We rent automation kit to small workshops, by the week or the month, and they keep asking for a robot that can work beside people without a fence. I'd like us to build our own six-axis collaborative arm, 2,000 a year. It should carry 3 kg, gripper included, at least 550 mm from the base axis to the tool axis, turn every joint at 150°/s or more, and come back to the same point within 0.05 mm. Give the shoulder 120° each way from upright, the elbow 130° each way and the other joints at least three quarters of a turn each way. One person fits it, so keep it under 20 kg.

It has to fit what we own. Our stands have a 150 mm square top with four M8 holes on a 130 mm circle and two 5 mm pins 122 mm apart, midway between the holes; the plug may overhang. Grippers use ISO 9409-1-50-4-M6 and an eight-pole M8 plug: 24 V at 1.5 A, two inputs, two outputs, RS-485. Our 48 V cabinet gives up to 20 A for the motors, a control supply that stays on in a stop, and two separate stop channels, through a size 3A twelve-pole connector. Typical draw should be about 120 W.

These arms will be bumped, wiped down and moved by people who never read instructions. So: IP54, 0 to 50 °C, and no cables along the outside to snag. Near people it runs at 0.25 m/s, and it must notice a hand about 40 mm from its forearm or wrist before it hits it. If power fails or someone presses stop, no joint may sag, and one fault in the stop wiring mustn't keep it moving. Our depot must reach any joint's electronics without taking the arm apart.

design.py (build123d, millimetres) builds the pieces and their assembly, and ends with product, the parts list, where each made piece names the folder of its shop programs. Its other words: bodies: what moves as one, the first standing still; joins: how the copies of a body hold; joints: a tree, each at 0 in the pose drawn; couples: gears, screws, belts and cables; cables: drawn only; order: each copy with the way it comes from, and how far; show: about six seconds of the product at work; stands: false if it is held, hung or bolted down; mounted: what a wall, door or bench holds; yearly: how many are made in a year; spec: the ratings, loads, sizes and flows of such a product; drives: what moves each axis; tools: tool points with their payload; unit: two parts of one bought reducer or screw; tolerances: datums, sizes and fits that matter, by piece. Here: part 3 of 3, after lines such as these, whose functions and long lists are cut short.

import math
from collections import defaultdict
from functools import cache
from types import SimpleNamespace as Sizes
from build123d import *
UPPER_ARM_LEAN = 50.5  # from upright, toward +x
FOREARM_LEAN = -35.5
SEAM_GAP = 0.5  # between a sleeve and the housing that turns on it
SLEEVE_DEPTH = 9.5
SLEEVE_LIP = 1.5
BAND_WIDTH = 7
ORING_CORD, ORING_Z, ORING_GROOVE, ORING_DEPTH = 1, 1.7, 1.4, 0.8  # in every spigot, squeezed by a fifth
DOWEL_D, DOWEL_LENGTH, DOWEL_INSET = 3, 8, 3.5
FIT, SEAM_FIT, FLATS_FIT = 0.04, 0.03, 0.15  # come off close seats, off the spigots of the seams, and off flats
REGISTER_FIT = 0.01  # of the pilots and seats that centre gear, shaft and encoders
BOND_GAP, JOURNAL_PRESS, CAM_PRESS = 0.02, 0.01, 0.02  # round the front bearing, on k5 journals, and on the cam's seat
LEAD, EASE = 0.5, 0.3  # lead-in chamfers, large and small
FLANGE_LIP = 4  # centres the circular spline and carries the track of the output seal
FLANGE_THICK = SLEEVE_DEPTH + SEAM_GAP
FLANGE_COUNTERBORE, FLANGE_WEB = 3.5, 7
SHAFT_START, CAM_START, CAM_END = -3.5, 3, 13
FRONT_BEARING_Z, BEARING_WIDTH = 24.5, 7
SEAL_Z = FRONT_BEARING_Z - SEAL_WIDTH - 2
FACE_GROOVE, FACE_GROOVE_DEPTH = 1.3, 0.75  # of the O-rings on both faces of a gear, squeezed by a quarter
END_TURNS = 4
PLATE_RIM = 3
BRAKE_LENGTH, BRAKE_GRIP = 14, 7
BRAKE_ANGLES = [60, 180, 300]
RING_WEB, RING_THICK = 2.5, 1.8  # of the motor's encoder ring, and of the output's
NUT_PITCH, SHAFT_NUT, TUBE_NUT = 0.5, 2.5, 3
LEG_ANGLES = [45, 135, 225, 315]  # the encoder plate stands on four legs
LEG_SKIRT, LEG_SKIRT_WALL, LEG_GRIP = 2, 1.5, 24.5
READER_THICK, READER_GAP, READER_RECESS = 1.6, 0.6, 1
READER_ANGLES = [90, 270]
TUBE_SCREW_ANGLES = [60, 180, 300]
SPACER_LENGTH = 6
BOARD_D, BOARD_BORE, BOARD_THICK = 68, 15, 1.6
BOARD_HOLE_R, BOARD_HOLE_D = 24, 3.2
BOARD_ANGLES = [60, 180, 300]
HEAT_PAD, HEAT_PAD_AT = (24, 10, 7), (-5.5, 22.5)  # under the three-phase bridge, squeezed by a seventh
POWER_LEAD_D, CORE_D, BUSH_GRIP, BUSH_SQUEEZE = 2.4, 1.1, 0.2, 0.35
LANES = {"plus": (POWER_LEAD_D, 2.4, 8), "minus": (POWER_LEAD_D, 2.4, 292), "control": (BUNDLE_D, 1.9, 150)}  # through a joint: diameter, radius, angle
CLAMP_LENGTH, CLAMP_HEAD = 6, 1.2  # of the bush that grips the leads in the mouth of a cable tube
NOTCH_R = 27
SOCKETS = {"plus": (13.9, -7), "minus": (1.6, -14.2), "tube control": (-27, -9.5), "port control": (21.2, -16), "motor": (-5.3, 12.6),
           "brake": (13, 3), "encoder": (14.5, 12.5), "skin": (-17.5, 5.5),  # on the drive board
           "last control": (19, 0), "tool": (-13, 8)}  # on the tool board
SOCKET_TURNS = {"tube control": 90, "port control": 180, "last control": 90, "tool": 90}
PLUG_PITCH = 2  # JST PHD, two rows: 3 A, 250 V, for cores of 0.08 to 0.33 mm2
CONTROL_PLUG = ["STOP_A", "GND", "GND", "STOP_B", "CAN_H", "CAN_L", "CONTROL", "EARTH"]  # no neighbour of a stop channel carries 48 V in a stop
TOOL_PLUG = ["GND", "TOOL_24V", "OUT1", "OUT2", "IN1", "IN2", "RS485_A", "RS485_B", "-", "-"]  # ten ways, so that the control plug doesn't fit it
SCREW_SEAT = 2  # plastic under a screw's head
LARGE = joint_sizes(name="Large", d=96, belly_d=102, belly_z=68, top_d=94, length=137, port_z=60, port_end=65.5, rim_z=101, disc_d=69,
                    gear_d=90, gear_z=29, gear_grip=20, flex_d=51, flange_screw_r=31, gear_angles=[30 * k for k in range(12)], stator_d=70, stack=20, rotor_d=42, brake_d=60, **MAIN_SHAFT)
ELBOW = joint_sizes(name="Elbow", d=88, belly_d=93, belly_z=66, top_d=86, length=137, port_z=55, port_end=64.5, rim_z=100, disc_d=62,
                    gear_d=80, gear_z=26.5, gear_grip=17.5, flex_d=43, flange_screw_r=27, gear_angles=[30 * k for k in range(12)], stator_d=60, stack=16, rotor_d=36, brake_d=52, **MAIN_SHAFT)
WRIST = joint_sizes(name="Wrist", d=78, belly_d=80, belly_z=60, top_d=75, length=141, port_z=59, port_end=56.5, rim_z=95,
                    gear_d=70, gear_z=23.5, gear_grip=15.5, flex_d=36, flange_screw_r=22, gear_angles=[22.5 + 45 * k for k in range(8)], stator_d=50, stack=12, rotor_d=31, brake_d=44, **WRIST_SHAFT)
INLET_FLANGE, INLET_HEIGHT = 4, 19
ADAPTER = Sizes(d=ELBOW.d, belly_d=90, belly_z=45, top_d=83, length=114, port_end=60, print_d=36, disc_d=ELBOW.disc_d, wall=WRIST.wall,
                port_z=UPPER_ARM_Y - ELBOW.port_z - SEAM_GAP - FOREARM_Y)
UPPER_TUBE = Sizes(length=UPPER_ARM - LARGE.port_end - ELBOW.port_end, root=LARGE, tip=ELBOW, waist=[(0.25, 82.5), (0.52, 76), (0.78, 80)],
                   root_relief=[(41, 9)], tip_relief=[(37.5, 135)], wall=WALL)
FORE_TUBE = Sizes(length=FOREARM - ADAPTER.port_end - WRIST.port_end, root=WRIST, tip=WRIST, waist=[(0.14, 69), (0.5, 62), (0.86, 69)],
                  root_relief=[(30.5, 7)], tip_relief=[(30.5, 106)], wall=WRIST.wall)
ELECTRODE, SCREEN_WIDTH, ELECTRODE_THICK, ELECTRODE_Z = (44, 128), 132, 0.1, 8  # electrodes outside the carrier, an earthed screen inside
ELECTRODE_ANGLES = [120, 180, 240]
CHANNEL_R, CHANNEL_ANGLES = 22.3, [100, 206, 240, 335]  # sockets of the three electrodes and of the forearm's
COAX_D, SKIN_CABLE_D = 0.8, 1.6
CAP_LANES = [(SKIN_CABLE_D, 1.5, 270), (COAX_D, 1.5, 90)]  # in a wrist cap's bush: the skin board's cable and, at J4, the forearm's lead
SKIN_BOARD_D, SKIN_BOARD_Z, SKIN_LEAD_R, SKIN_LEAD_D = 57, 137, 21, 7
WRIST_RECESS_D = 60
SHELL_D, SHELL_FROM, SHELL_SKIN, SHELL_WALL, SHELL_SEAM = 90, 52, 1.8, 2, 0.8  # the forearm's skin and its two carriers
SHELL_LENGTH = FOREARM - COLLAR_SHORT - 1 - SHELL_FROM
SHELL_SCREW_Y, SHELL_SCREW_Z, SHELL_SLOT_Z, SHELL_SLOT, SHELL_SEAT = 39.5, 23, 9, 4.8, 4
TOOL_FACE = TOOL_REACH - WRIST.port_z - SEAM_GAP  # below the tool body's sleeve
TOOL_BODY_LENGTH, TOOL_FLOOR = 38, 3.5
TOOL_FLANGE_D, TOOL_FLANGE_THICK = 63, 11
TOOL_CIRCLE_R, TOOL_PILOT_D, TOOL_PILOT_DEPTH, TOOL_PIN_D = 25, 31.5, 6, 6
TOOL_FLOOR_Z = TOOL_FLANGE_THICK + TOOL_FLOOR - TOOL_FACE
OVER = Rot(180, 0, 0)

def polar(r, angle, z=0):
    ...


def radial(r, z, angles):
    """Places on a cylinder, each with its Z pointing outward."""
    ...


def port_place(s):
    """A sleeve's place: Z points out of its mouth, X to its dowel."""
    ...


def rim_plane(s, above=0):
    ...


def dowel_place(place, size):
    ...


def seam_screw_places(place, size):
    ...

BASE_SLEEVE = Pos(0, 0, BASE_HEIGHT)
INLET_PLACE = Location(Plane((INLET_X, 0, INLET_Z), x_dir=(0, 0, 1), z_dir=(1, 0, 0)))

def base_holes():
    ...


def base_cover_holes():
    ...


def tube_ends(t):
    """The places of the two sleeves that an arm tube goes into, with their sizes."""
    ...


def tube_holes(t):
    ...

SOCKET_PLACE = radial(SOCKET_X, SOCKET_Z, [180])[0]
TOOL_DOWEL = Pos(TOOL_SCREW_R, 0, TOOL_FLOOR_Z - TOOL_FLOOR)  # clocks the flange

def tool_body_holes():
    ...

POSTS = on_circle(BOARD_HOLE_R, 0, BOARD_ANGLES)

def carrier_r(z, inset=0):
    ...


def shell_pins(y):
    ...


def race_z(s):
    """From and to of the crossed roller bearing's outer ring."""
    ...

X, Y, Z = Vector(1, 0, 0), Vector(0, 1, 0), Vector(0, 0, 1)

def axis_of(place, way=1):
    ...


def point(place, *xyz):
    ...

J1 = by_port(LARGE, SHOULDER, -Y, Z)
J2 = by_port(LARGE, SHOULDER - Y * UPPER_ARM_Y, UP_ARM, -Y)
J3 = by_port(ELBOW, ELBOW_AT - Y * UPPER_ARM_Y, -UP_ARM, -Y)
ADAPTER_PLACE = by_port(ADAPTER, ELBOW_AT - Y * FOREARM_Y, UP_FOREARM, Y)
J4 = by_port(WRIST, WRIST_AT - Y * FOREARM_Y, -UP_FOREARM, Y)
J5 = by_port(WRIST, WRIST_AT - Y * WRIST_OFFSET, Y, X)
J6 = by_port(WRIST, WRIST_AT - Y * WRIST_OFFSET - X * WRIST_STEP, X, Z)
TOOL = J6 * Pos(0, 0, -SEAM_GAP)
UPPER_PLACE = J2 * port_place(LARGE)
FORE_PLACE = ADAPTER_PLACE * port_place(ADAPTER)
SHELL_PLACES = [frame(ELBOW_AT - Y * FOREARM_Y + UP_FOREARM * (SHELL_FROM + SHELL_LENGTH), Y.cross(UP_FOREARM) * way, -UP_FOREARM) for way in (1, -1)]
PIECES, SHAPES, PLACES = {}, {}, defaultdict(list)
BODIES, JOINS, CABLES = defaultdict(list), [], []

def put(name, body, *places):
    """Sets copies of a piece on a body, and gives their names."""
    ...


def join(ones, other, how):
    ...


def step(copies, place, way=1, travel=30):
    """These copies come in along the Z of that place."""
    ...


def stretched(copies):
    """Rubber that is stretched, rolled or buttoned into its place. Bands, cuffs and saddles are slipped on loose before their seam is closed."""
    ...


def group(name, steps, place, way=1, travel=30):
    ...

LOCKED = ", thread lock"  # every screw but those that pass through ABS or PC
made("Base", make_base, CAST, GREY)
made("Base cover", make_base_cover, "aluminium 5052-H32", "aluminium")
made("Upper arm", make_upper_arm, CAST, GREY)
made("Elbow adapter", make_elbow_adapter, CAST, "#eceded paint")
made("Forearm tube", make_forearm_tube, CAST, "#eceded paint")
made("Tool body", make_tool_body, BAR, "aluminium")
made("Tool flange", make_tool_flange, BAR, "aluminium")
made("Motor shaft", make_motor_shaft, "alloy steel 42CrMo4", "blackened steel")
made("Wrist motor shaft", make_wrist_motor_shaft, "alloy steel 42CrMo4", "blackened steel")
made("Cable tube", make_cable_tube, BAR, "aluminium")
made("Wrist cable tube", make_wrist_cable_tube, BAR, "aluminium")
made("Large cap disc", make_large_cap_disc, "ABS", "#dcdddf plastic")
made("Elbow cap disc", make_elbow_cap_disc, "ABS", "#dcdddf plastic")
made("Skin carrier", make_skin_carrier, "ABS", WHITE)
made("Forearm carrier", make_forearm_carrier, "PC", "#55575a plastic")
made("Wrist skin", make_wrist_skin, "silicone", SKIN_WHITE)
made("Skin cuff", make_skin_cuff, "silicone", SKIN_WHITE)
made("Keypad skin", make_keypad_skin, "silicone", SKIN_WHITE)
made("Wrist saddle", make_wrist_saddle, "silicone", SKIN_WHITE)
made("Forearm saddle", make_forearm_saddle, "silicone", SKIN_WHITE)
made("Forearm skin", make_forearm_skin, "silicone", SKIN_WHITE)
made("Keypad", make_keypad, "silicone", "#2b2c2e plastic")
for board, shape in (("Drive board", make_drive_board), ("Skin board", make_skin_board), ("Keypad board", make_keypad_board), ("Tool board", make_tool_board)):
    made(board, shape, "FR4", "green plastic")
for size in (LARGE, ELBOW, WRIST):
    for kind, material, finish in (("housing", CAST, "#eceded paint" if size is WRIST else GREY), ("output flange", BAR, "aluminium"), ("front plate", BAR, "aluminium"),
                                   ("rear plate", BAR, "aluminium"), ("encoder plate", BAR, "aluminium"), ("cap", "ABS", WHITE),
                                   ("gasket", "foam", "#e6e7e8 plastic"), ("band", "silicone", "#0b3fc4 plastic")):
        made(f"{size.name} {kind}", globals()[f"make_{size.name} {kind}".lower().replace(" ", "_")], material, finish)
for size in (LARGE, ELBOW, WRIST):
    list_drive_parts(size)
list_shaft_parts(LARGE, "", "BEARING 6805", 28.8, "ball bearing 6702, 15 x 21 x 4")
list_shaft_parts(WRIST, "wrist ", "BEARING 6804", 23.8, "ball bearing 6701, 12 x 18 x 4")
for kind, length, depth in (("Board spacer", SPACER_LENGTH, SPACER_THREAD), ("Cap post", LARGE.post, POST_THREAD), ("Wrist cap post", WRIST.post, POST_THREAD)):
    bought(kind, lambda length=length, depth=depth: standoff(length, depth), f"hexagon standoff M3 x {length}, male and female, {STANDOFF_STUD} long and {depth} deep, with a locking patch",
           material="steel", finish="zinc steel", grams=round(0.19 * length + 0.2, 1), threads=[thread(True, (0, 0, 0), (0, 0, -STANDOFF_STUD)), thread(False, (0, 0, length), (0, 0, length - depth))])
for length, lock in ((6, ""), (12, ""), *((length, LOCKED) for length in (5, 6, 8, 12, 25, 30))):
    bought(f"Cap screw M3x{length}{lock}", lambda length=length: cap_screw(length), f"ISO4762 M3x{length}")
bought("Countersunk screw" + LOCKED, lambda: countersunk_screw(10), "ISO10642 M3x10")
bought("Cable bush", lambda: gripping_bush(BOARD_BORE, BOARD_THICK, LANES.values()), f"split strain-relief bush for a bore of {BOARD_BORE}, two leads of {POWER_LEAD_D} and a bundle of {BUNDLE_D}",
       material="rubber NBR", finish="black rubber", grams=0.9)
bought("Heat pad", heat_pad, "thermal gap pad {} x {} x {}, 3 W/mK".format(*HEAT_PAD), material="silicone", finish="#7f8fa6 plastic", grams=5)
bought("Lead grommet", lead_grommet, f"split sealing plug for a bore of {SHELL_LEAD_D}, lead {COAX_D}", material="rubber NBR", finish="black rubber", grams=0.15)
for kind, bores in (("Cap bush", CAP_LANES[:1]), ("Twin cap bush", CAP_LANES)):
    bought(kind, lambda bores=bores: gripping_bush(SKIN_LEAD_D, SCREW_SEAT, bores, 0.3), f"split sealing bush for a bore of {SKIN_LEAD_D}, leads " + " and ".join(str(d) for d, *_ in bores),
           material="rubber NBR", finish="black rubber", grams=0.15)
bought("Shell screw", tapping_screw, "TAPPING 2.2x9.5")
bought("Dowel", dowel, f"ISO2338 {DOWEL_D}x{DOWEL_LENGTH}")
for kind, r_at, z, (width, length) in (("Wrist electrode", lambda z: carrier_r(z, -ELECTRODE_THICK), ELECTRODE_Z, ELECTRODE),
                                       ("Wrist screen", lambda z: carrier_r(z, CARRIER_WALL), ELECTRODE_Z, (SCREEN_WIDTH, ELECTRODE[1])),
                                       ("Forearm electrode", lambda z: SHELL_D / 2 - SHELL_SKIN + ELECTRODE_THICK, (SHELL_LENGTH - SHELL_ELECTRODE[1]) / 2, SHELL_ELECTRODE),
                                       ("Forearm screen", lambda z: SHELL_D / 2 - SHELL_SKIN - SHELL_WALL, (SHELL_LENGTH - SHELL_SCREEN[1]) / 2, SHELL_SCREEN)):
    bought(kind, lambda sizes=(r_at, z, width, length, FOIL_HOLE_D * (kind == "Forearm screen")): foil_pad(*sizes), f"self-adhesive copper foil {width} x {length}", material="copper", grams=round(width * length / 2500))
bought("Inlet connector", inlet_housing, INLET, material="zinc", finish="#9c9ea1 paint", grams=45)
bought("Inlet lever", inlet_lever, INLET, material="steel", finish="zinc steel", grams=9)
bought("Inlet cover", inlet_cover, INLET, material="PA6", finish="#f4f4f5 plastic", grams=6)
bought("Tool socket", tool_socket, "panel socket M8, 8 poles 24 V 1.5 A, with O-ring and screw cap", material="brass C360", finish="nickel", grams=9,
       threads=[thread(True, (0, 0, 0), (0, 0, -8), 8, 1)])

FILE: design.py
# ---------------------------------------------------------------- the joints, each built on the bench
def build_joint(name, s, at, sleeve, fixed, turning):
    """Sets the parts of a joint whose housing stands at `at` on the body `fixed`, and whose output goes into that sleeve of `turning`."""
    spinning, out = name + " rotor", sleeve * Pos(0, 0, SEAM_GAP)

    def own(kind, body, place=at):
        return put(f"{s.name} {kind}", body, place)

    def shared(kind, body, *places):
        return put((("wrist " if s is WRIST else "") + kind).capitalize(), body, *(places or [at]))

    def lifted(z):
        return at * Pos(0, 0, z)

    def ring_of(piece, body, r, z, angles, turn=Rot(), base=at):
        return put(piece, body, *[base * Rot(0, 0, a) * Pos(r, 0, z) * turn for a in angles])

    def bearing(kind, z, inner_body):
        return shared(kind + " bearing inner ring", inner_body, lifted(z)), shared(kind + " bearing outer ring", fixed, lifted(z))

    case, front, rear, deck = own("housing", fixed), own("front plate", fixed), own("rear plate", fixed), own("encoder plate", fixed)
    flex, cam, spline = own("flexspline", fixed), own("wave generator", spinning), own("circular spline", turning, out)
    gear = [*own("roller bearing outer ring", fixed), *own("roller bearing inner ring", turning, out), *flex, *spline, *cam]
    gear_screws = ring_of(f"Cap screw M3x{s.gear_screw}{LOCKED}", fixed, s.gear_screw_r, race_z(s)[0], s.gear_angles, OVER)
    # The gear's grease is shut in by its bearing's own seal, a lip seal round the shaft and one round its nose, an O-ring on each of its faces, and the thread lock
    # of the tube's screws. The lip seal round the flange keeps dirt and water out.
    spline_ring, flex_ring = own("spline O-ring", turning, out * Pos(0, 0, -FACE_GROOVE_DEPTH / 2)), own("flexspline O-ring", fixed, lifted(s.gear_z + FACE_GROOVE_DEPTH / 2))
    output_seal, shaft_seal, nose_seal = own("output seal", fixed, lifted(LEAD)), shared("shaft seal", fixed, lifted(SEAL_Z)), shared("nose seal", turning, out * OVER)
    coils, magnets, shaft = own("stator", fixed), own("rotor", spinning), shared("motor shaft", spinning)
    clip = shared("circlip", spinning, lifted(CAM_START - s.circlip))
    front_in, front_out = bearing("shaft", FRONT_BEARING_Z, spinning)  # its outer ring is bonded on a centring mandrel
    rear_in, rear_out = bearing("shaft", s.rear_bearing_z, spinning)
    washer = shared("wave washer", fixed, lifted(s.rear_bearing_z + BEARING_WIDTH))
    rear_screws = ring_of("Cap screw M3x8" + LOCKED, fixed, s.leg_r, s.motor_end_z + PLATE_RIM, s.plate_angles)
    brake_parts = own("brake", fixed) + own("brake disc", spinning)
    brake_screws = ring_of("Cap screw M3x12" + LOCKED, fixed, s.brake_screw_r, s.brake_z + BRAKE_GRIP, BRAKE_ANGLES)
    fast_ring, shaft_nut = shared("motor encoder ring", spinning), shared("shaft nut", spinning, lifted(s.ring_z + RING_WEB))
    slow_ring, tube_nut = shared("output encoder ring", turning, out), shared("tube nut", turning, out * Pos(0, 0, s.tube_end_z - TUBE_NUT))
    flange, tube = own("output flange", turning, out), shared("cable tube", turning, out)
    flange_screws = ring_of("Cap screw M3x12" + LOCKED, turning, s.flange_screw_r, FLANGE_COUNTERBORE - FLANGE_THICK, s.flange_angles, OVER, out)
    tube_screws = ring_of("Cap screw M3x8" + LOCKED, turning, s.tube_screw_r, -FLANGE_THICK, TUBE_SCREW_ANGLES, OVER, out)
    clamp, guard = shared("cable clamp", turning, lifted(-FLANGE_THICK)), shared("grommet", turning, out * Pos(0, 0, s.tube_end_z))
    tube_in, tube_out = bearing("tube", s.tube_bearing_z, turning)
    reader = shared("encoder reader", fixed)
    reader_screws = ring_of("Cap screw M3x6" + LOCKED, fixed, s.reader_screw_r, s.encoder_plate_z - READER_THICK, READER_ANGLES, OVER)
    deck_screws = ring_of("Cap screw M3x30" + LOCKED, fixed, s.leg_r, s.motor_end_z + LEG_GRIP, LEG_ANGLES)
    spacers = ring_of("Board spacer", fixed, BOARD_HOLE_R, s.deck_z, BOARD_ANGLES)
    pad = put("Heat pad", fixed, at * Pos(*HEAT_PAD_AT, s.deck_z))
    board, bush = put("Drive board", fixed, lifted(s.board_z)), put("Cable bush", fixed, lifted(s.board_z))
    posts = ring_of("Wrist cap post" if s is WRIST else "Cap post", fixed, BOARD_HOLE_R, s.post_z, BOARD_ANGLES)

    for ones, other, how in ((shaft_seal, front, "press"), (front_out, front, "glue"), (output_seal, case, "press"), (nose_seal, flange, "press"), (coils, case, "glue"),
                             (front_in + rear_in + cam, shaft, "press"), (clip, shaft, "snap"), (magnets, shaft, "glue"), (clamp + guard, tube, "press"), (pad, deck, "glue"), (bush, board, "press")):
        join(ones, other, how)
    deep = s.length
    steps = [{"put": case},
             *group(name + " motor shaft", [{"put": shaft}, step(magnets, at, 1, 60), step(front_in + front_out, at, -1, 45), step(front, at, -1, 50), step(shaft_seal, at, -1, 40)], at, -1, deep),
             step(flex_ring, at, -1, 40), step(gear, at, -1, 40), step(gear_screws, at, -1, 45), step(clip, at, -1), step(output_seal, at, -1), step(coils, at, 1, deep), step(rear_in + rear_out, at, 1, deep),
             step(washer, at, 1, deep), step(rear, at, 1, deep), step(rear_screws, at, 1, deep), step(brake_parts, at, 1, deep), step(brake_screws, at, 1, deep),
             step(fast_ring, at, 1, deep), step(shaft_nut, at, 1, deep),
             *group(name + " output", [{"put": flange}, step(nose_seal, at), step(spline_ring, at), step(tube, at, -1, deep), step(tube_screws, at, -1)], at, -1, deep), step(flange_screws, at, -1),
             step(slow_ring, at, 1, 60), *group(name + " encoder", [{"put": deck}, step(reader, at, -1, 40), step(reader_screws, at, -1, 40)], at, 1, deep), step(deck_screws, at, 1, 60),
             step(tube_in + tube_out, at, 1, 50), step(tube_nut, at, 1, 50), step(clamp, at, -1), step(guard, at, 1, 50), step(spacers, at, 1, 50), step(pad, at, 1, 50),
             step(board, at, 1, 50), stretched(bush), step(posts, at, 1, 50)]
    return Sizes(name=name, s=s, at=at, sleeve=sleeve, fixed=fixed, turning=turning, spinning=spinning, steps=steps, case=case, flange=flange,
                 coils=coils[0], magnets=magnets[0], cam=cam[0], spline=spline[0])


BANDS = []


def seam(sleeve, s, body, host, guest):
    """Dowel, O-ring, screws and band where a guest's spigot stands in a host's sleeve; gives the steps on the spigot, and those of the screws."""
    seal = put(f"{s.name} seam O-ring", body, sleeve * Pos(0, 0, -ORING_Z))
    pin = put("Dowel", body, dowel_place(sleeve, s) * Pos(0, 0, -DOWEL_LENGTH / 2))
    ring = put(f"{s.name} band", body, sleeve * Pos(0, 0, -SLEEVE_LIP - BAND_WIDTH))
    join(pin, guest, "press")
    join(ring, host, "press")
    BANDS.append(ring)
    return [step(pin, sleeve, -1, 10), stretched(seal)], [step(put("Countersunk screw" + LOCKED, body, place), place, 1, 14) for place in seam_screw_places(sleeve, s)]


AXES = [build_joint("J1", LARGE, J1, BASE_SLEEVE, "shoulder", "base"),
        build_joint("J2", LARGE, J2, J1 * port_place(LARGE), "upper arm", "shoulder"),
        build_joint("J3", ELBOW, J3, ADAPTER_PLACE * OVER, "upper arm", "forearm"),
        build_joint("J4", WRIST, J4, J5 * port_place(WRIST), "forearm", "wrist 1"),
        build_joint("J5", WRIST, J5, J6 * port_place(WRIST), "wrist 1", "wrist 2"),
        build_joint("J6", WRIST, J6, TOOL, "wrist 2", "tool")]
base, upper_arm = put("Base", "base", Location()), put("Upper arm", "upper arm", UPPER_PLACE)
adapter, fore_tube = put("Elbow adapter", "forearm", ADAPTER_PLACE), put("Forearm tube", "forearm", FORE_PLACE)
tool_body = put("Tool body", "tool", TOOL)
for axis, host in zip(AXES, (base, AXES[0].case, adapter, AXES[4].case, AXES[5].case, tool_body)):
    spigot_steps, axis.screw_steps = seam(axis.sleeve, axis.s, axis.turning, host, axis.flange)
    axis.steps += spigot_steps


def fit_joint(axis, along, way=1):
    return group(axis.name, axis.steps, along, way, 40)


def fit_tube(name, tube, t, place, body, root, tip):
    """An arm tube between the housing at its root and the joint at its tip."""
    (root_steps, root_screws), (tip_steps, tip_screws) = (seam(place * end, size, body, host, tube) for (end, size), host in zip(tube_ends(t), (root, tip.case)))
    return [*group(name, [{"put": tube}, *root_steps, *tip_steps], place), *root_screws, *fit_joint(tip, place), *tip_screws]


def fit_tool():
    hole_groups = tool_body_holes()
    flange, socket = put("Tool flange", "tool", TOOL), put("Tool socket", "tool", TOOL * SOCKET_PLACE)
    screws = put("Countersunk screw" + LOCKED, "tool", *[TOOL * p * Pos(0, 0, -0.04) for p in hole_groups.inside[0].places])
    spacers = put("Board spacer", "tool", *[TOOL * p for p in hole_groups.inside[1].places])
    board = put("Tool board", "tool", TOOL * Pos(0, 0, TOOL_FLOOR_Z + SPACER_LENGTH))
    board_screws = put("Cap screw M3x5" + LOCKED, "tool", *[TOOL * p * Pos(0, 0, SPACER_LENGTH + BOARD_THICK) for p in hole_groups.inside[1].places])
    pin = put("Dowel", "tool", TOOL * TOOL_DOWEL * Pos(0, 0, -DOWEL_LENGTH / 2))
    join(pin, flange, "press")
    return group("tool end", [{"put": flange}, step(pin, TOOL, 1, 10), step(tool_body, TOOL), step(screws, TOOL, 1, 45), step(socket, TOOL * SOCKET_PLACE), step(spacers, TOOL, 1, 45),
                              step(board, TOOL, 1, 45), step(board_screws, TOOL, 1, 45)], TOOL, -1)


def fit_inlet():
    parts = [copy for kind in ("connector", "lever", "cover") for copy in put("Inlet " + kind, "base", INLET_PLACE)]
    screws = put("Cap screw M3x12" + LOCKED, "base", *[p * Pos(0, 0, INLET_FLANGE) for p in base_holes().inlet[0].places])
    cover = put("Base cover", "base", Pos(0, 0, 0.2))
    cover_screws = put("Countersunk screw" + LOCKED, "base", *[Pos(0, 0, 0.24) * p for p in base_cover_holes()[0].places])
    return [step(parts, INLET_PLACE), step(screws, INLET_PLACE, 1, 45), step(cover, Location(), -1), step(cover_screws, Location(), -1)]


def close_joint(axis):
    """Gasket and cap; then the disc that hides the screws or, at the wrist, the skin with its board, carrier and electrodes."""
    s, at, body = axis.s, axis.at, axis.fixed
    seal, lid = put(f"{s.name} gasket", body, at * Location(rim_plane(s))), put(f"{s.name} cap", body, at)
    join(seal, axis.case, "glue")
    steps = [step(seal, at, 1, 70), step(lid, at, 1, 70)]
    if s is not WRIST:
        screws = put("Cap screw M3x6", body, *[at * p * Pos(0, 0, s.cap_seat_z + SCREW_SEAT) for p in POSTS])
        disc = put(f"{s.name} cap disc", body, at * Pos(0, 0, s.length))
        join(disc, lid, "glue")  # on peelable tape, and prised off at the cap's pocket to reach the screws
        return [*steps, step(screws, at), step(disc, at)]
    first, last = axis is AXES[3], axis is AXES[-1]
    bush = put("Twin cap bush" if first else "Cap bush", body, at * Pos(SKIN_LEAD_R, 0, s.cap_seat_z))
    steps += [stretched(bush), step(put("Keypad board" if last else "Skin board", body, at * Pos(0, 0, SKIN_BOARD_Z)), at)]
    if last:
        steps.append(step(put("Keypad", body, at), at))
    carrier, screen = put("Skin carrier", body, at), put("Wrist screen", body, at * Rot(0, 0, 180))
    foils = put("Wrist electrode", body, *[at * Rot(0, 0, a) for a in ELECTRODE_ANGLES])
    screws = put("Cap screw M3x12", body, *[at * p * Pos(0, 0, SKIN_BOARD_Z + BOARD_THICK + SCREW_SEAT) for p in POSTS])
    skin, collar = put("Keypad skin" if last else "Wrist skin", body, at), put("Forearm saddle" if first else "Wrist saddle", body, at)
    cuff = put("Skin cuff", body, at)
    join(bush, lid, "press")
    join(foils + screen, carrier, "glue")
    join(skin, carrier, "press")  # here and on bands, cuffs and saddles: stretched rubber
    join(cuff, axis.case, "press")
    axis.collar = collar
    lining = [{"put": carrier}, step(screen, at, -1, s.length), *(step([foil], at * way, 1, 10) for foil, way in zip(foils, radial(0, 0, ELECTRODE_ANGLES)))]
    return [*steps, stretched(cuff), *group(axis.name + " carrier", lining, at, 1, s.length + 10), step(screws, at), stretched(collar), stretched(skin)]


def fit_forearm_shells():
    mouth = FORE_PLACE * tube_holes(FORE_TUBE)[-1].places[0]
    bush = put("Lead grommet", "forearm", mouth)
    join(bush, fore_tube, "press")
    steps, carriers = [step(bush, mouth, 1, 10)], []
    for k, place in enumerate(SHELL_PLACES):
        carrier, foil, screen = (put("Forearm " + kind, "forearm", place) for kind in ("carrier", "electrode", "screen"))
        outward = place * Rot(0, 90, 0)
        join(foil + screen, carrier, "glue")
        steps += group(f"forearm shell {k + 1}", [{"put": carrier}, step(screen, outward, -1, 50), step(foil, outward, 1, 50)], outward, 1, 50)
        carriers += carrier
    join(carriers, BANDS[-2], "clamp")
    skin = put("Forearm skin", "forearm", SHELL_PLACES[0])  # stretched round; the screws at its seam pinch its lips between the carriers
    at_seam, at_back = (step(put("Shell screw", "forearm", *[place * p * Pos(0, 0, SHELL_SEAT) for p in shell_pins(SHELL_SCREW_Y)]), place * Rot(0, 90, 0), 1, 40) for place in SHELL_PLACES)
    return [*steps, at_back, stretched(skin), at_seam]


def fit_adapter_disc():
    disc = put("Elbow cap disc", "forearm", ADAPTER_PLACE * Pos(0, 0, ADAPTER.length))
    join(disc, adapter, "glue")
    return step(disc, ADAPTER_PLACE)


j1, j2, j3, j4, j5, j6 = AXES
ORDER = [{"put": base}, *fit_inlet(),
         *fit_joint(j1, J1), *j1.screw_steps,
         *fit_joint(j2, J2), *j2.screw_steps,
         *fit_tube("upper arm tube", upper_arm, UPPER_TUBE, UPPER_PLACE, "upper arm", j2.case, j3),
         step(adapter, J3, -1), *j3.screw_steps,
         *fit_tube("forearm tube", fore_tube, FORE_TUBE, FORE_PLACE, "forearm", adapter, j4),
         *fit_joint(j5, J4, -1), *j4.screw_steps,
         *fit_joint(j6, J5, -1), *j5.screw_steps,
         *fit_tool(), *j6.screw_steps,
         *map(stretched, BANDS), fit_adapter_disc(),
         *(s for axis in AXES for s in close_joint(axis)), *fit_forearm_shells()]
for axis, gripped in ((j4, j4.case), (j5, BANDS[3]), (j6, BANDS[4])):
    join(axis.collar, gripped, "press")


# ---------------------------------------------------------------- cables
# Rails, all from the cabinet at the inlet, and each with its fuse there:
#   Drive, 48 V 20 A, feeds only the bridges. A red and a black lead of 2 mm2 run from board to board; both lugs of each lie on one terminal, so no board carries the others' current.
#     The braking resistors are in the cabinet, on the arm's side of the contactor.
#   Control, 48 V 2 A, stays on in a stop. From it each board makes its own 3.3 V, and the tool board makes 24 V 1.5 A for the tool, behind an electronic breaker.
#   Stop A and Stop B, 48 V 1.5 A each, come from the two channels of the cabinet's safety relay, and no motor can feed them.
#     A feeds the brake coils and enables the gate drivers' converter; B feeds that converter and holds a second switch in each brake coil's return.
#   These three run with the bus and the earth as six cores of 0.25 mm2. In the last run, to the tool board, two ground cores take the place of the stop channels.
# Stop: the stop button opens both channels and the drive contactor. Either channel alone, without any controller's help, kills the bridges and lets the springs close all six brakes.
#   The cabinet drops each channel in turn for 0.5 ms, and every board reads both channels and its brake's switches back: a core or switch that stays live stops the arm and bars the restart.
#   To free a person, a key switch in the cabinet closes both channels with the drive rail off, and the chosen brake is let go.
# Earth: the inlet's earth contact lies on its housing, and so on the base. From it the earth core goes to each board's plated screw holes, through the standoffs and the bare
#   encoder and rear plates to the joint's housing, and through the bare seams to the links; the tool board's standoffs earth the tool end. 0 V meets earth only in the cabinet.
# Each joint: the motor hangs on its drive board's three-phase bridge (two leads of 0.6 mm2 and two contacts a phase; 7.6 A rated and 11 A peak at J1 and J2), the brake on the
#   board's two low-side switches, which hold it open at half voltage (brake lead), and the reader of both encoder rings on its SPI input (encoder lead).
# Through a joint all leads are loose, finely stranded torsion cores without a jacket. The bush in the drive board grips them on one side and the clamp in the tube's mouth on the
#   other, so no twist or pull reaches a plug; between the two they are left 3 mm long, twice what a full turn takes up.
# Lugs and crimped contacts pass the smallest tube one after the other; the contacts are latched into their plugs and the split bushes go on afterwards.
# Skin: each electrode has a screened lead to a channel of the skin or keypad board, and the lead's braid holds the screen at 0 V; that board has a cable to the joint's drive board.
HARNESS = {"plus": -5, "minus": -8, "control": 0.5}  # places in the notch
COLOURS = {"plus": "red", "minus": "black", "GND": "black", "STOP_A": "yellow", "STOP_B": "orange", "CAN_H": "white", "CAN_L": "blue", "CONTROL": "brown", "EARTH": "green"}
JOINT_CORES = [k for k, net in enumerate(CONTROL_PLUG) if net != "GND"]
TOOL_CORES = [k for k, net in enumerate(CONTROL_PLUG) if not net.startswith("STOP")]
PLUG_HEIGHT = {"plus": 8.2, "minus": 8.2, "control": 8, "motor": 17.6, "brake": 7.3, "encoder": 6.3, "skin": 6.3}
CORE_BEND, BUNDLE_BEND, BUNDLE_LEVEL = 3.1 * CORE_D, 5.5, 12.5  # the bundle crosses a drive board so far above it
TOOL_PLUG_Z = TOOL_FLOOR_Z + SPACER_LENGTH + BOARD_THICK + PLUG_HEIGHT["control"]
LANE_X = NOTCH_R + 3.5
MOTOR_LEAD_D, MOTOR_PITCH, MOTOR_CRIMP = 1.3, 3, 7.5  # the crimp lies so deep in the motor's plug


def spot(body, place, at, way):
    way = Plane(place).from_local_coords(Vector(way).normalized()) - place.position
    return [body, point(place, *at), [round(v, 4) for v in way]]


def backward(points):
    return [[body, at, [-v for v in way]] for body, at, way in reversed(points)]


def cable(d, finish, *runs):
    CABLES.append({"d": d, "finish": finish, "through": [p for run in runs for p in run]})


def in_joint(axis, *points):
    return [spot(axis.fixed, axis.at, *p) for p in points]


def plug(axis, socket, source, d):
    """From where a lead comes up beside or through the drive board to its socket: level into a lug, or in an arch down into a plug; a bundle ends where its cores fan out."""
    kind = socket.split()[-1]
    start, end = Vector(source.X, source.Y, axis.s.post_z + 1), Vector(*SOCKETS[socket], axis.s.post_z + PLUG_HEIGHT[kind])
    way = Vector(end.X - start.X, end.Y - start.Y).normalized()
    if kind in ("plus", "minus"):
        return in_joint(axis, (start, Z), (start + (way + Z) * 3 * d, way), (end + Z * (source.X > NOTCH_R), way))
    if kind == "control":
        knee = start + Z * (BUNDLE_LEVEL - BUNDLE_BEND - 1)
        return in_joint(axis, (start, Z), (knee, Z), (knee + (way + Z) * BUNDLE_BEND, way))
    start, bend = Vector(start.X, start.Y, end.Z), 3.1 * d
    top = [start + (way + Z) * bend, end + (Z - way) * bend]
    return in_joint(axis, (start, Z), *((p, way) for p in (top if (top[1] - top[0]).dot(way) > 4 else [(top[0] + top[1]) / 2])), (end, -Z))


def lane(wire):
    return polar(*LANES[wire][1:])


def through_tube(axis, wire):
    """From the clamp at the output flange to the drive board."""
    return [spot(axis.turning, axis.at, lane(wire) - Z * (FLANGE_THICK + CLAMP_HEAD), Z), *plug(axis, "tube control" if wire == "control" else wire, lane(wire), LANES[wire][0])]


def through_port(axis, wire):
    """From the drive board, down past the brake, into the neck."""
    s, y = axis.s, HARNESS[wire]
    return [*backward(plug(axis, "port control" if wire == "control" else wire, Vector(LANE_X, y), LANES[wire][0])),
            *in_joint(axis, ((LANE_X + 0.5, y, s.encoder_plate_z + 1), X * 0.25 - Z), ((s.plate_d / 2 + 3.5, y * 0.8, s.port_z + 13), X * 0.15 - Z))]


def along_tube(body, place, t, wire):
    return [spot(body, place, lane(wire) * 1.5 + Z * z, Z) for z in (0, t.length)]


def contacts(body, place, socket, pins, z):
    """The body of a two-row plug, and the mouths of its contacts in the order of the pins."""
    grid, columns = place * Pos(*SOCKETS[socket], z) * Rot(0, 0, SOCKET_TURNS[socket]), len(pins) // 2
    return body, [grid * Pos((k // 2 - (columns - 1) / 2) * PLUG_PITCH, (0.5 - k % 2) * PLUG_PITCH) for k in range(len(pins))]


def control_plug(axis, side):
    return contacts(axis.fixed, axis.at, side + " control", CONTROL_PLUG, axis.s.post_z + PLUG_HEIGHT["control"])


def into_contact(body, mouths, pin, source):
    """A core comes level from the point `source`, and goes down into its contact."""
    seen = Plane(mouths[pin]).to_local_coords(Vector(source[1]))
    away = Vector(seen.X, seen.Y).normalized()
    return [spot(body, mouths[pin], (away + Z) * CORE_BEND, -away), spot(body, mouths[pin], (0, 0, 0), -Z)]


def lay_cores(run, first, last, pins):
    """Loose cores lie round the middle of their run without a twist, and at its ends each goes to its own contact."""
    across = [Plane((0, 0, 0), z_dir=run[0][2])]
    for _, _, way in run[1:]:
        before, turn = across[-1].z_dir, across[-1].z_dir.cross(Vector(way))
        side = across[-1].x_dir.rotate(Axis((0, 0, 0), turn), before.get_angle(Vector(way))) if turn.length > 0.001 else across[-1].x_dir
        across.append(Plane((0, 0, 0), x_dir=side, z_dir=way))
    for k, pin in enumerate(pins):
        core = [spot(body, Pos(*at) * Location(plane), polar(CORE_D, 360 * k / len(pins)), Z) for (body, at, _), plane in zip(run, across)]
        cable(CORE_D, COLOURS[CONTROL_PLUG[pin]] + " plastic", backward(into_contact(*first, pin, core[0])) if first else [], core, into_contact(*last, pin, core[-1]))


def tool_loop():
    """Slack between J6's clamp and the tool board, for plugging in before the tool end goes on."""
    low, (x, y) = SEAM_GAP - FLANGE_THICK - CLAMP_HEAD - BUNDLE_BEND, SOCKETS["last control"]
    return [spot("tool", TOOL, *p) for p in ((lane("control") + Z * low - Y * BUNDLE_BEND, -Y), ((6, -18, low), X), ((x - 3, y - 13, TOOL_PLUG_Z + 2), X * 0.6 + Y + Z * 0.3))]


def lay_harness(wire):
    runs = [([spot("base", INLET_PLACE, lane(wire) * 1.5 - Z * z, -Z) for z in (0, 30)] + through_tube(j1, wire), None, control_plug(j1, "tube")),
            (through_port(j1, wire) + through_tube(j2, wire), control_plug(j1, "port"), control_plug(j2, "tube")),
            (through_port(j2, wire) + along_tube("upper arm", UPPER_PLACE, UPPER_TUBE, wire) + backward(through_port(j3, wire)), control_plug(j2, "port"), control_plug(j3, "port")),
            (backward(through_tube(j3, wire)) + along_tube("forearm", FORE_PLACE, FORE_TUBE, wire) + backward(through_port(j4, wire)), control_plug(j3, "tube"), control_plug(j4, "port")),
            *((backward(through_tube(a, wire)) + backward(through_port(b, wire)), control_plug(a, "tube"), control_plug(b, "port")) for a, b in ((j4, j5), (j5, j6)))]
    for run, first, last in runs:
        if wire == "control":
            lay_cores(run, first, last, JOINT_CORES)
        else:
            cable(POWER_LEAD_D, COLOURS[wire] + " plastic", run)


def lay_tool_leads():
    lay_cores(backward(through_tube(j6, "control")) + tool_loop(), control_plug(j6, "tube"), contacts("tool", TOOL, "last control", CONTROL_PLUG, TOOL_PLUG_Z), TOOL_CORES)
    body, mouths = contacts("tool", TOOL, "tool", TOOL_PLUG, TOOL_PLUG_Z)
    for pin in (k for k, net in enumerate(TOOL_PLUG) if net != "-"):
        beside = Plane(TOOL).to_local_coords(mouths[pin].position) - X * 2 * CORE_BEND
        rise = spot(body, TOOL, beside, Z)
        cable(CORE_D, "grey plastic", [spot(body, TOOL * SOCKET_PLACE, polar(1.6, 45 * pin, -12), -Z), rise], into_contact(body, mouths, pin, rise))


def lay_joint_leads(axis):
    s, bend = axis.s, 3 * MOTOR_LEAD_D
    beside_brake, plug_top = s.brake_d / 2 + 2.6, s.post_z + PLUG_HEIGHT["motor"]
    for k, (row, column) in enumerate((row, column) for row in (-0.5, 0.5) for column in (-1, 0, 1)):
        bundle = Vector(-row, column) * (MOTOR_LEAD_D + 0.1)
        rise, pin = Vector(LANE_X - 1.4, 4.8) + bundle, Vector(*SOCKETS["motor"], plug_top) + Vector(-column, row) * MOTOR_PITCH
        level = Vector(10, 6 + k * (MOTOR_LEAD_D + 0.1), plug_top + bend)
        start, end = Vector(rise.X, rise.Y, plug_top), (Vector(level.X, level.Y, pin.Z) - pin).normalized()
        cable(MOTOR_LEAD_D, "orange plastic",
              in_joint(axis, (bundle + (s.stator_d / 2 - 3, 0, s.stack_z + s.stack + END_TURNS), Z), (bundle + (beside_brake, 0, s.brake_z + 2), Z), (bundle + (beside_brake, 1, s.ring_z - 2), Z),
                       (rise + Z * s.deck_z, Z), (start, Z), (start + (Z - X) * bend, -X), (level, -X), (pin + (end + Z) * bend, -end), (pin, -Z),
                       (pin - Z * MOTOR_CRIMP, -Z)))
    brake_lane, encoder_lane = Vector(LANE_X + 2, 4.5), Vector(LANE_X, 8.4)
    cable(2, "grey plastic", in_joint(axis, ((s.brake_d / 2 - 0.5, 6, s.brake_z + 6), X + Z), (brake_lane + (1, 1, s.ring_z + 1), Z)), plug(axis, "brake", brake_lane, 2))
    cable(1.6, "blue plastic", in_joint(axis, ((s.ring_d / 2 + 3, encoder_lane.Y, s.ring_top_z), X), (encoder_lane + Z * s.deck_z, Z)), plug(axis, "encoder", encoder_lane, 1.6))


SKIN_PLUG_Z = SKIN_BOARD_Z + BOARD_THICK + 1.8


def through_cap(axis, cap_lane):
    return in_joint(axis, *((polar(*cap_lane[1:], z) + X * SKIN_LEAD_R, Z) for z in (WRIST.cap_seat_z - 3, WRIST.cap_seat_z + SCREW_SEAT + 0.4)))


def lay_skin_leads(axis):
    top = ELECTRODE_Z + ELECTRODE[1]
    for angle in CHANNEL_ANGLES[:3]:  # through the carrier's slot and over the cap's rim
        inward = -polar(1, angle)
        cable(COAX_D, "white plastic", in_joint(axis, (polar(carrier_r(top) + 0.5, angle, top - 1), Z), (polar(WRIST.top_d / 2 - 1.5, angle, WRIST.length + 1), inward),
                                                (polar(WRIST_RECESS_D / 2, angle, WRIST.length + 0.8), inward), (polar(CHANNEL_R, angle, SKIN_PLUG_Z), inward)))
    start = Vector(*SOCKETS["skin"], WRIST.post_z + PLUG_HEIGHT["skin"])
    cable(SKIN_CABLE_D, "yellow plastic", in_joint(axis, (start, Z), ((4, -3, WRIST.cap_seat_z - 10), X)), through_cap(axis, CAP_LANES[0]),
          in_joint(axis, ((SKIN_LEAD_R + 0.5, 4, SKIN_PLUG_Z + 1), Y)))


def lay_forearm_leads():
    """Each electrode is reached through a hole in its carrier and screen. The two are linked; one lead runs through the tube's wall and J4 to the fourth channel of its skin board."""
    z, r, wall = FORE_TUBE.length / 2, SHELL_D / 2 - SHELL_SKIN, FORE_TUBE.waist[1][1] / 2

    def from_foil(angle, way, rise):
        middle, inward = SHELL_FROM + SHELL_LENGTH / 2 - ADAPTER.port_end + rise, -polar(1, angle)
        return [*(spot("forearm", FORE_PLACE, polar(r - depth, angle, middle), inward) for depth in (0, 3)),
                *(spot("forearm", FORE_PLACE, polar(r - 6.2, angle + way * turn, middle), polar(1, angle + way * (turn + 90))) for turn in (6, 45, 82))]

    cable(COAX_D, "white plastic", from_foil(270, 1, -0.6), backward(from_foil(90, -1, -0.6)))
    cable(COAX_D, "white plastic", from_foil(90, 1, 0.6), [*(spot("forearm", FORE_PLACE, (-x, 0, z), X) for x in (wall + 2, wall - 7)), spot("forearm", FORE_PLACE, (-10, 0, FORE_TUBE.length), Z)],
          in_joint(j4, *(((LANE_X + 2.7, -2.6, height), Z) for height in (WRIST.encoder_plate_z - 2, WRIST.post_z + 8))), through_cap(j4, CAP_LANES[1]),
          in_joint(j4, ((SKIN_LEAD_R + 3, -1.5, SKIN_PLUG_Z + 0.5), -Y), (polar(CHANNEL_R, CHANNEL_ANGLES[3], SKIN_PLUG_Z), -Y - X * 0.5)))


for wire in HARNESS:
    lay_harness(wire)
for axis in AXES:
    lay_joint_leads(axis)
for axis in AXES[3:]:
    lay_skin_leads(axis)
lay_forearm_leads()
lay_tool_leads()

@cache
def shape(name):
    return SHAPES[name]()


if __name__ == "__main__":
    assembly = Compound(children=[
        *[place * shape("Base") for place in PLACES["Base"]],  # Base
        *[place * shape("Base cover") for place in PLACES["Base cover"]],  # Base cover
        *[place * shape("Upper arm") for place in PLACES["Upper arm"]],  # Upper arm
        *[place * shape("Elbow adapter") for place in PLACES["Elbow adapter"]],  # Elbow adapter
        *[place * shape("Forearm tube") for place in PLACES["Forearm tube"]],  # Forearm tube
        *[place * shape("Tool body") for place in PLACES["Tool body"]],  # Tool body
        *[place * shape("Tool flange") for place in PLACES["Tool flange"]],  # Tool flange
        *[place * shape("Motor shaft") for place in PLACES["Motor shaft"]],  # Motor shaft
        *[place * shape("Wrist motor shaft") for place in PLACES["Wrist motor shaft"]],  # Wrist motor shaft
        *[place * shape("Cable tube") for place in PLACES["Cable tube"]],  # Cable tube
        *[place * shape("Wrist cable tube") for place in PLACES["Wrist cable tube"]],  # Wrist cable tube
        *[place * shape("Large cap disc") for place in PLACES["Large cap disc"]],  # Large cap disc
        *[place * shape("Elbow cap disc") for place in PLACES["Elbow cap disc"]],  # Elbow cap disc
        *[place * shape("Skin carrier") for place in PLACES["Skin carrier"]],  # Skin carrier
        *[place * shape("Forearm carrier") for place in PLACES["Forearm carrier"]],  # Forearm carrier
        *[place * shape("Wrist skin") for place in PLACES["Wrist skin"]],  # Wrist skin
        *[place * shape("Skin cuff") for place in PLACES["Skin cuff"]],  # Skin cuff
        *[place * shape("Keypad skin") for place in PLACES["Keypad skin"]],  # Keypad skin
        *[place * shape("Wrist saddle") for place in PLACES["Wrist saddle"]],  # Wrist saddle
        *[place * shape("Forearm saddle") for place in PLACES["Forearm saddle"]],  # Forearm saddle
        *[place * shape("Forearm skin") for place in PLACES["Forearm skin"]],  # Forearm skin
        *[place * shape("Keypad") for place in PLACES["Keypad"]],  # Keypad
        *[place * shape("Drive board") for place in PLACES["Drive board"]],  # Drive board
        *[place * shape("Skin board") for place in PLACES["Skin board"]],  # Skin board
        *[place * shape("Keypad board") for place in PLACES["Keypad board"]],  # Keypad board
        *[place * shape("Tool board") for place in PLACES["Tool board"]],  # Tool board
        *[place * shape("Large housing") for place in PLACES["Large housing"]],  # Large housing
        *[place * shape("Large output flange") for place in PLACES["Large output flange"]],  # Large output flange
        *[place * shape("Large front plate") for place in PLACES["Large front plate"]],  # Large front plate
        *[place * shape("Large rear plate") for place in PLACES["Large rear plate"]],  # Large rear plate
        *[place * shape("Large encoder plate") for place in PLACES["Large encoder plate"]],  # Large encoder plate
        *[place * shape("Large cap") for place in PLACES["Large cap"]],  # Large cap
        *[place * shape("Large gasket") for place in PLACES["Large gasket"]],  # Large gasket
        *[place * shape("Large band") for place in PLACES["Large band"]],  # Large band
        *[place * shape("Elbow housing") for place in PLACES["Elbow housing"]],  # Elbow housing
        *[place * shape("Elbow output flange") for place in PLACES["Elbow output flange"]],  # Elbow output flange
        *[place * shape("Elbow front plate") for place in PLACES["Elbow front plate"]],  # Elbow front plate
        *[place * shape("Elbow rear plate") for place in PLACES["Elbow rear plate"]],  # Elbow rear plate
        *[place * shape("Elbow encoder plate") for place in PLACES["Elbow encoder plate"]],  # Elbow encoder plate
        *[place * shape("Elbow cap") for place in PLACES["Elbow cap"]],  # Elbow cap
        *[place * shape("Elbow gasket") for place in PLACES["Elbow gasket"]],  # Elbow gasket
        *[place * shape("Elbow band") for place in PLACES["Elbow band"]],  # Elbow band
        *[place * shape("Wrist housing") for place in PLACES["Wrist housing"]],  # Wrist housing
        *[place * shape("Wrist output flange") for place in PLACES["Wrist output flange"]],  # Wrist output flange
        *[place * shape("Wrist front plate") for place in PLACES["Wrist front plate"]],  # Wrist front plate
        *[place * shape("Wrist rear plate") for place in PLACES["Wrist rear plate"]],  # Wrist rear plate
        *[place * shape("Wrist encoder plate") for place in PLACES["Wrist encoder plate"]],  # Wrist encoder plate
        *[place * shape("Wrist cap") for place in PLACES["Wrist cap"]],  # Wrist cap
        *[place * shape("Wrist gasket") for place in PLACES["Wrist gasket"]],  # Wrist gasket
        *[place * shape("Wrist band") for place in PLACES["Wrist band"]],  # Wrist band
        *[place * shape("Large roller bearing outer ring") for place in PLACES["Large roller bearing outer ring"]],  # Large roller bearing outer ring
        *[place * shape("Large roller bearing inner ring") for place in PLACES["Large roller bearing inner ring"]],  # Large roller bearing inner ring
        *[place * shape("Large flexspline") for place in PLACES["Large flexspline"]],  # Large flexspline
        *[place * shape("Large circular spline") for place in PLACES["Large circular spline"]],  # Large circular spline
        *[place * shape("Large wave generator") for place in PLACES["Large wave generator"]],  # Large wave generator
        *[place * shape("Large stator") for place in PLACES["Large stator"]],  # Large stator
        *[place * shape("Large rotor") for place in PLACES["Large rotor"]],  # Large rotor
        *[place * shape("Large brake") for place in PLACES["Large brake"]],  # Large brake
        *[place * shape("Large brake disc") for place in PLACES["Large brake disc"]],  # Large brake disc
        *[place * shape("Large output seal") for place in PLACES["Large output seal"]],  # Large output seal
        *[place * shape("Large seam O-ring") for place in PLACES["Large seam O-ring"]],  # Large seam O-ring
        *[place * shape("Large spline O-ring") for place in PLACES["Large spline O-ring"]],  # Large spline O-ring
        *[place * shape("Large flexspline O-ring") for place in PLACES["Large flexspline O-ring"]],  # Large flexspline O-ring
        *[place * shape("Elbow roller bearing outer ring") for place in PLACES["Elbow roller bearing outer ring"]],  # Elbow roller bearing outer ring
        *[place * shape("Elbow roller bearing inner ring") for place in PLACES["Elbow roller bearing inner ring"]],  # Elbow roller bearing inner ring
        *[place * shape("Elbow flexspline") for place in PLACES["Elbow flexspline"]],  # Elbow flexspline
        *[place * shape("Elbow circular spline") for place in PLACES["Elbow circular spline"]],  # Elbow circular spline
        *[place * shape("Elbow wave generator") for place in PLACES["Elbow wave generator"]],  # Elbow wave generator
        *[place * shape("Elbow stator") for place in PLACES["Elbow stator"]],  # Elbow stator
        *[place * shape("Elbow rotor") for place in PLACES["Elbow rotor"]],  # Elbow rotor
        *[place * shape("Elbow brake") for place in PLACES["Elbow brake"]],  # Elbow brake
        *[place * shape("Elbow brake disc") for place in PLACES["Elbow brake disc"]],  # Elbow brake disc
        *[place * shape("Elbow output seal") for place in PLACES["Elbow output seal"]],  # Elbow output seal
        *[place * shape("Elbow seam O-ring") for place in PLACES["Elbow seam O-ring"]],  # Elbow seam O-ring
        *[place * shape("Elbow spline O-ring") for place in PLACES["Elbow spline O-ring"]],  # Elbow spline O-ring
        *[place * shape("Elbow flexspline O-ring") for place in PLACES["Elbow flexspline O-ring"]],  # Elbow flexspline O-ring
        *[place * shape("Wrist roller bearing outer ring") for place in PLACES["Wrist roller bearing outer ring"]],  # Wrist roller bearing outer ring
        *[place * shape("Wrist roller bearing inner ring") for place in PLACES["Wrist roller bearing inner ring"]],  # Wrist roller bearing inner ring
        *[place * shape("Wrist flexspline") for place in PLACES["Wrist flexspline"]],  # Wrist flexspline
        *[place * shape("Wrist circular spline") for place in PLACES["Wrist circular spline"]],  # Wrist circular spline
        *[place * shape("Wrist wave generator") for place in PLACES["Wrist wave generator"]],  # Wrist wave generator
        *[place * shape("Wrist stator") for place in PLACES["Wrist stator"]],  # Wrist stator
        *[place * shape("Wrist rotor") for place in PLACES["Wrist rotor"]],  # Wrist rotor
        *[place * shape("Wrist brake") for place in PLACES["Wrist brake"]],  # Wrist brake
        *[place * shape("Wrist brake disc") for place in PLACES["Wrist brake disc"]],  # Wrist brake disc
        *[place * shape("Wrist output seal") for place in PLACES["Wrist output seal"]],  # Wrist output seal
        *[place * shape("Wrist seam O-ring") for place in PLACES["Wrist seam O-ring"]],  # Wrist seam O-ring
        *[place * shape("Wrist spline O-ring") for place in PLACES["Wrist spline O-ring"]],  # Wrist spline O-ring
        *[place * shape("Wrist flexspline O-ring") for place in PLACES["Wrist flexspline O-ring"]],  # Wrist flexspline O-ring
        *[place * shape("Shaft bearing inner ring") for place in PLACES["Shaft bearing inner ring"]],  # Shaft bearing inner ring
        *[place * shape("Shaft bearing outer ring") for place in PLACES["Shaft bearing outer ring"]],  # Shaft bearing outer ring
        *[place * shape("Tube bearing inner ring") for place in PLACES["Tube bearing inner ring"]],  # Tube bearing inner ring
        *[place * shape("Tube bearing outer ring") for place in PLACES["Tube bearing outer ring"]],  # Tube bearing outer ring
        *[place * shape("Wave washer") for place in PLACES["Wave washer"]],  # Wave washer
        *[place * shape("Shaft seal") for place in PLACES["Shaft seal"]],  # Shaft seal
        *[place * shape("Nose seal") for place in PLACES["Nose seal"]],  # Nose seal
        *[place * shape("Circlip") for place in PLACES["Circlip"]],  # Circlip
        *[place * shape("Shaft nut") for place in PLACES["Shaft nut"]],  # Shaft nut
        *[place * shape("Tube nut") for place in PLACES["Tube nut"]],  # Tube nut
        *[place * shape("Motor encoder ring") for place in PLACES["Motor encoder ring"]],  # Motor encoder ring
        *[place * shape("Output encoder ring") for place in PLACES["Output encoder ring"]],  # Output encoder ring
        *[place * shape("Encoder reader") for place in PLACES["Encoder reader"]],  # Encoder reader
        *[place * shape("Grommet") for place in PLACES["Grommet"]],  # Grommet
        *[place * shape("Cable clamp") for place in PLACES["Cable clamp"]],  # Cable clamp
        *[place * shape("Wrist shaft bearing inner ring") for place in PLACES["Wrist shaft bearing inner ring"]],  # Wrist shaft bearing inner ring
        *[place * shape("Wrist shaft bearing outer ring") for place in PLACES["Wrist shaft bearing outer ring"]],  # Wrist shaft bearing outer ring
        *[place * shape("Wrist tube bearing inner ring") for place in PLACES["Wrist tube bearing inner ring"]],  # Wrist tube bearing inner ring
        *[place * shape("Wrist tube bearing outer ring") for place in PLACES["Wrist tube bearing outer ring"]],  # Wrist tube bearing outer ring
        *[place * shape("Wrist wave washer") for place in PLACES["Wrist wave washer"]],  # Wrist wave washer
        *[place * shape("Wrist shaft seal") for place in PLACES["Wrist shaft seal"]],  # Wrist shaft seal
        *[place * shape("Wrist nose seal") for place in PLACES["Wrist nose seal"]],  # Wrist nose seal
        *[place * shape("Wrist circlip") for place in PLACES["Wrist circlip"]],  # Wrist circlip
        *[place * shape("Wrist shaft nut") for place in PLACES["Wrist shaft nut"]],  # Wrist shaft nut
        *[place * shape("Wrist tube nut") for place in PLACES["Wrist tube nut"]],  # Wrist tube nut
        *[place * shape("Wrist motor encoder ring") for place in PLACES["Wrist motor encoder ring"]],  # Wrist motor encoder ring
        *[place * shape("Wrist output encoder ring") for place in PLACES["Wrist output encoder ring"]],  # Wrist output encoder ring
        *[place * shape("Wrist encoder reader") for place in PLACES["Wrist encoder reader"]],  # Wrist encoder reader
        *[place * shape("Wrist grommet") for place in PLACES["Wrist grommet"]],  # Wrist grommet
        *[place * shape("Wrist cable clamp") for place in PLACES["Wrist cable clamp"]],  # Wrist cable clamp
        *[place * shape("Board spacer") for place in PLACES["Board spacer"]],  # Board spacer
        *[place * shape("Cap post") for place in PLACES["Cap post"]],  # Cap post
        *[place * shape("Wrist cap post") for place in PLACES["Wrist cap post"]],  # Wrist cap post
        *[place * shape("Cap screw M3x6") for place in PLACES["Cap screw M3x6"]],  # Cap screw M3x6
        *[place * shape("Cap screw M3x12") for place in PLACES["Cap screw M3x12"]],  # Cap screw M3x12
        *[place * shape("Cap screw M3x5, thread lock") for place in PLACES["Cap screw M3x5, thread lock"]],  # Cap screw M3x5, thread lock
        *[place * shape("Cap screw M3x6, thread lock") for place in PLACES["Cap screw M3x6, thread lock"]],  # Cap screw M3x6, thread lock
        *[place * shape("Cap screw M3x8, thread lock") for place in PLACES["Cap screw M3x8, thread lock"]],  # Cap screw M3x8, thread lock
        *[place * shape("Cap screw M3x12, thread lock") for place in PLACES["Cap screw M3x12, thread lock"]],  # Cap screw M3x12, thread lock
        *[place * shape("Cap screw M3x25, thread lock") for place in PLACES["Cap screw M3x25, thread lock"]],  # Cap screw M3x25, thread lock
        *[place * shape("Cap screw M3x30, thread lock") for place in PLACES["Cap screw M3x30, thread lock"]],  # Cap screw M3x30, thread lock
        *[place * shape("Countersunk screw, thread lock") for place in PLACES["Countersunk screw, thread lock"]],  # Countersunk screw, thread lock
        *[place * shape("Cable bush") for place in PLACES["Cable bush"]],  # Cable bush
        *[place * shape("Heat pad") for place in PLACES["Heat pad"]],  # Heat pad
        *[place * shape("Lead grommet") for place in PLACES["Lead grommet"]],  # Lead grommet
        *[place * shape("Cap bush") for place in PLACES["Cap bush"]],  # Cap bush
        *[place * shape("Twin cap bush") for place in PLACES["Twin cap bush"]],  # Twin cap bush
        *[place * shape("Shell screw") for place in PLACES["Shell screw"]],  # Shell screw
        *[place * shape("Dowel") for place in PLACES["Dowel"]],  # Dowel
        *[place * shape("Wrist electrode") for place in PLACES["Wrist electrode"]],  # Wrist electrode
        *[place * shape("Wrist screen") for place in PLACES["Wrist screen"]],  # Wrist screen
        *[place * shape("Forearm electrode") for place in PLACES["Forearm electrode"]],  # Forearm electrode
        *[place * shape("Forearm screen") for place in PLACES["Forearm screen"]],  # Forearm screen
        *[place * shape("Inlet connector") for place in PLACES["Inlet connector"]],  # Inlet connector
        *[place * shape("Inlet lever") for place in PLACES["Inlet lever"]],  # Inlet lever
        *[place * shape("Inlet cover") for place in PLACES["Inlet cover"]],  # Inlet cover
        *[place * shape("Tool socket") for place in PLACES["Tool socket"]],  # Tool socket
    ])

RATIO = 101  # the flexspline is held and the circular spline turns
# Rated and peak torque in N m, and degrees a second. The motors give 74, 36 and 14 without pause (x ratio x 0.7 to 0.74); the gears bear a mean of 64, 51 and 14,
DRIVES = [(64, 107, 180), (64, 107, 180), (36, 70, 223), (14, 36, 223), (14, 36, 223), (14, 36, 223)]
ELBOW_BENT = UPPER_ARM_LEAN - FOREARM_LEAN
# Travel each way, and angle as drawn, both counted from home: the arm upright and the tool's axis level. No joint has a stop; the controller keeps these limits
TRAVEL = [(360, 0), (360, -UPPER_ARM_LEAN), (155, ELBOW_BENT), (360, -90 - FOREARM_LEAN), (360, 90), (360, 0)]
LINKS = ["base", "shoulder", "upper arm", "forearm", "wrist 1", "wrist 2", "tool"]


def close_seat(d, z, band, place=Location(), angle=90):
    """A round face of diameter d as drawn, its band of tolerance, and a point on it."""
    return Sizes(d=d, band=band, at=point(place, *polar(d / 2, angle, z)))


def sleeve_seat(place, s):
    return close_seat(s.spigot, 1.5 - SLEEVE_DEPTH, "H7", place)


def spigot_seat(place, s):
    return close_seat(s.spigot - SEAM_FIT, 1.5 - SLEEVE_DEPTH, "h6", place)


# The seams, the standard's faces at the tool, and the seats that centre gear, shaft, tube and encoders are held closer than the rest, and each is cut at the middle of its band.
# No band eats into the play as drawn: the rear bearing floats in 0.01 to 0.04.
SEATS = {"Base": [sleeve_seat(BASE_SLEEVE, LARGE)],
         "Tool body": [sleeve_seat(Location(), WRIST), close_seat(TOOL_FLANGE_D + REGISTER_FIT, 2 - TOOL_BODY_LENGTH, "H7")],
         "Tool flange": [close_seat(TOOL_FLANGE_D, 3 - TOOL_FACE, "h8"), close_seat(TOOL_PILOT_D, 3 - TOOL_FACE, "H7"), close_seat(TOOL_PIN_D, 3 - TOOL_FACE, "H7", Pos(-TOOL_CIRCLE_R, 0))],
         "Elbow adapter": [sleeve_seat(OVER, ELBOW), sleeve_seat(port_place(ADAPTER), WRIST)],
         "Upper arm": [spigot_seat(*end) for end in tube_ends(UPPER_TUBE)], "Forearm tube": [spigot_seat(*end) for end in tube_ends(FORE_TUBE)]}
for size in (LARGE, ELBOW, WRIST):
    SEATS[f"{size.name} housing"] = [sleeve_seat(port_place(size), size), close_seat(size.gear_d, size.gear_z - 2, "H6"), close_seat(size.stator_d, size.stack_z - 2, "H6")]
    SEATS[f"{size.name} output flange"] = [spigot_seat(Pos(0, 0, -SEAM_GAP), size), close_seat(size.spline_d, FLANGE_LIP / 2, "H6"), close_seat(size.tube_pilot_d, 1.5 - FLANGE_WEB, "H6")]
    SEATS[f"{size.name} front plate"] = [close_seat(size.stator_d - REGISTER_FIT, size.stack_z - 2, "h6"), close_seat(size.bearing_d + BOND_GAP, FRONT_BEARING_Z + 3, "H7")]
    SEATS[f"{size.name} rear plate"] = [close_seat(size.stator_d - REGISTER_FIT, size.motor_end_z - 1, "h6"), close_seat(size.bearing_d + REGISTER_FIT, size.rear_bearing_z + 3, "H6"),
                                        close_seat(size.plate_d - REGISTER_FIT, size.motor_end_z + 1.5, "h6")]
    SEATS[f"{size.name} encoder plate"] = [close_seat(size.plate_d, size.motor_end_z + PLATE_RIM - 1, "H6", angle=LEG_ANGLES[0]), close_seat(size.tube_bearing_d + REGISTER_FIT, size.tube_bearing_z + 2, "H6")]
for size, tube, shaft in ((LARGE, "Cable tube", "Motor shaft"), (WRIST, "Wrist cable tube", "Wrist motor shaft")):
    SEATS[tube] = [close_seat(size.tube_pilot_d - REGISTER_FIT, 1.5 - FLANGE_WEB, "h6"), close_seat(size.tube_seat - REGISTER_FIT, size.tube_bearing_z, "h6")]
    SEATS[shaft] = [close_seat(size.nose_d - REGISTER_FIT, size.ring_z + 1, "h6")]

product = {
    "name": "Six-axis collaborative robot arm with sensing skin, 3 kg",
    "yearly": 2000,
    "pieces": PIECES,
    "bodies": {body: BODIES[body] for body in LINKS + [a.spinning for a in AXES]},
    "joins": JOINS,
    "joints": [*({"name": a.name, "type": "hinge", "on": LINKS[k], "moves": LINKS[k + 1], "at": point(a.at, 0, 0, 0), "axis": axis_of(a.at),
                  "range": [-travel - drawn, travel - drawn]} for k, (a, (travel, drawn)) in enumerate(zip(AXES, TRAVEL))),
               *({"name": a.spinning, "type": "hinge", "on": a.fixed, "moves": a.spinning, "at": point(a.at, 0, 0, 0), "axis": axis_of(a.at)} for a in AXES)],
    "couples": [{"follows": a.spinning, "drive": a.name, "ratio": RATIO if LINKS.index(a.turning) > LINKS.index(a.fixed) else -RATIO, "between": [a.cam, a.spline], "unit": True} for a in AXES],
    "drives": [{"joint": a.name, "by": [a.coils, a.magnets], "rated": rated, "peak": peak, "speed": speed, "brake": True} for a, (rated, peak, speed) in zip(AXES, DRIVES)],
    "tools": [{"on": "Tool flange-1", "at": point(TOOL, 0, 0, -TOOL_FACE), "payload_kg": 3}],
    "cables": CABLES,
    "tolerances": {name: {"features": [{"at": face.at, "size": face.band} for face in faces]} for name, faces in SEATS.items()},
    "order": ORDER,
    "show": [{"move": {"J1": -45, "J2": 80, "J3": 0, "J4": 80, "J6": 90}, "seconds": 1},
             {"move": {"J2": 45, "J3": -25, "J4": 20}, "seconds": 0.6},
             {"move": {"J1": 60, "J5": 45, "J6": -270}, "seconds": 2.5},
             {"move": {"J2": 95, "J3": -25, "J4": 70, "J5": 0}, "seconds": 0.6},
             {"move": {"J1": 0, "J2": 0, "J3": 0, "J4": 0, "J6": 0}, "seconds": 1.9}],
    "stands": False,
    "mounted": ["Base-1"],
    "spec": {"grams": 16500, "volts": 48, "watts": 120, "ip": 54, "celsius": [0, 50], "mates": [["Tool flange-1", "PCD 50"], ["Base-1", "PCD 130"]]},
}
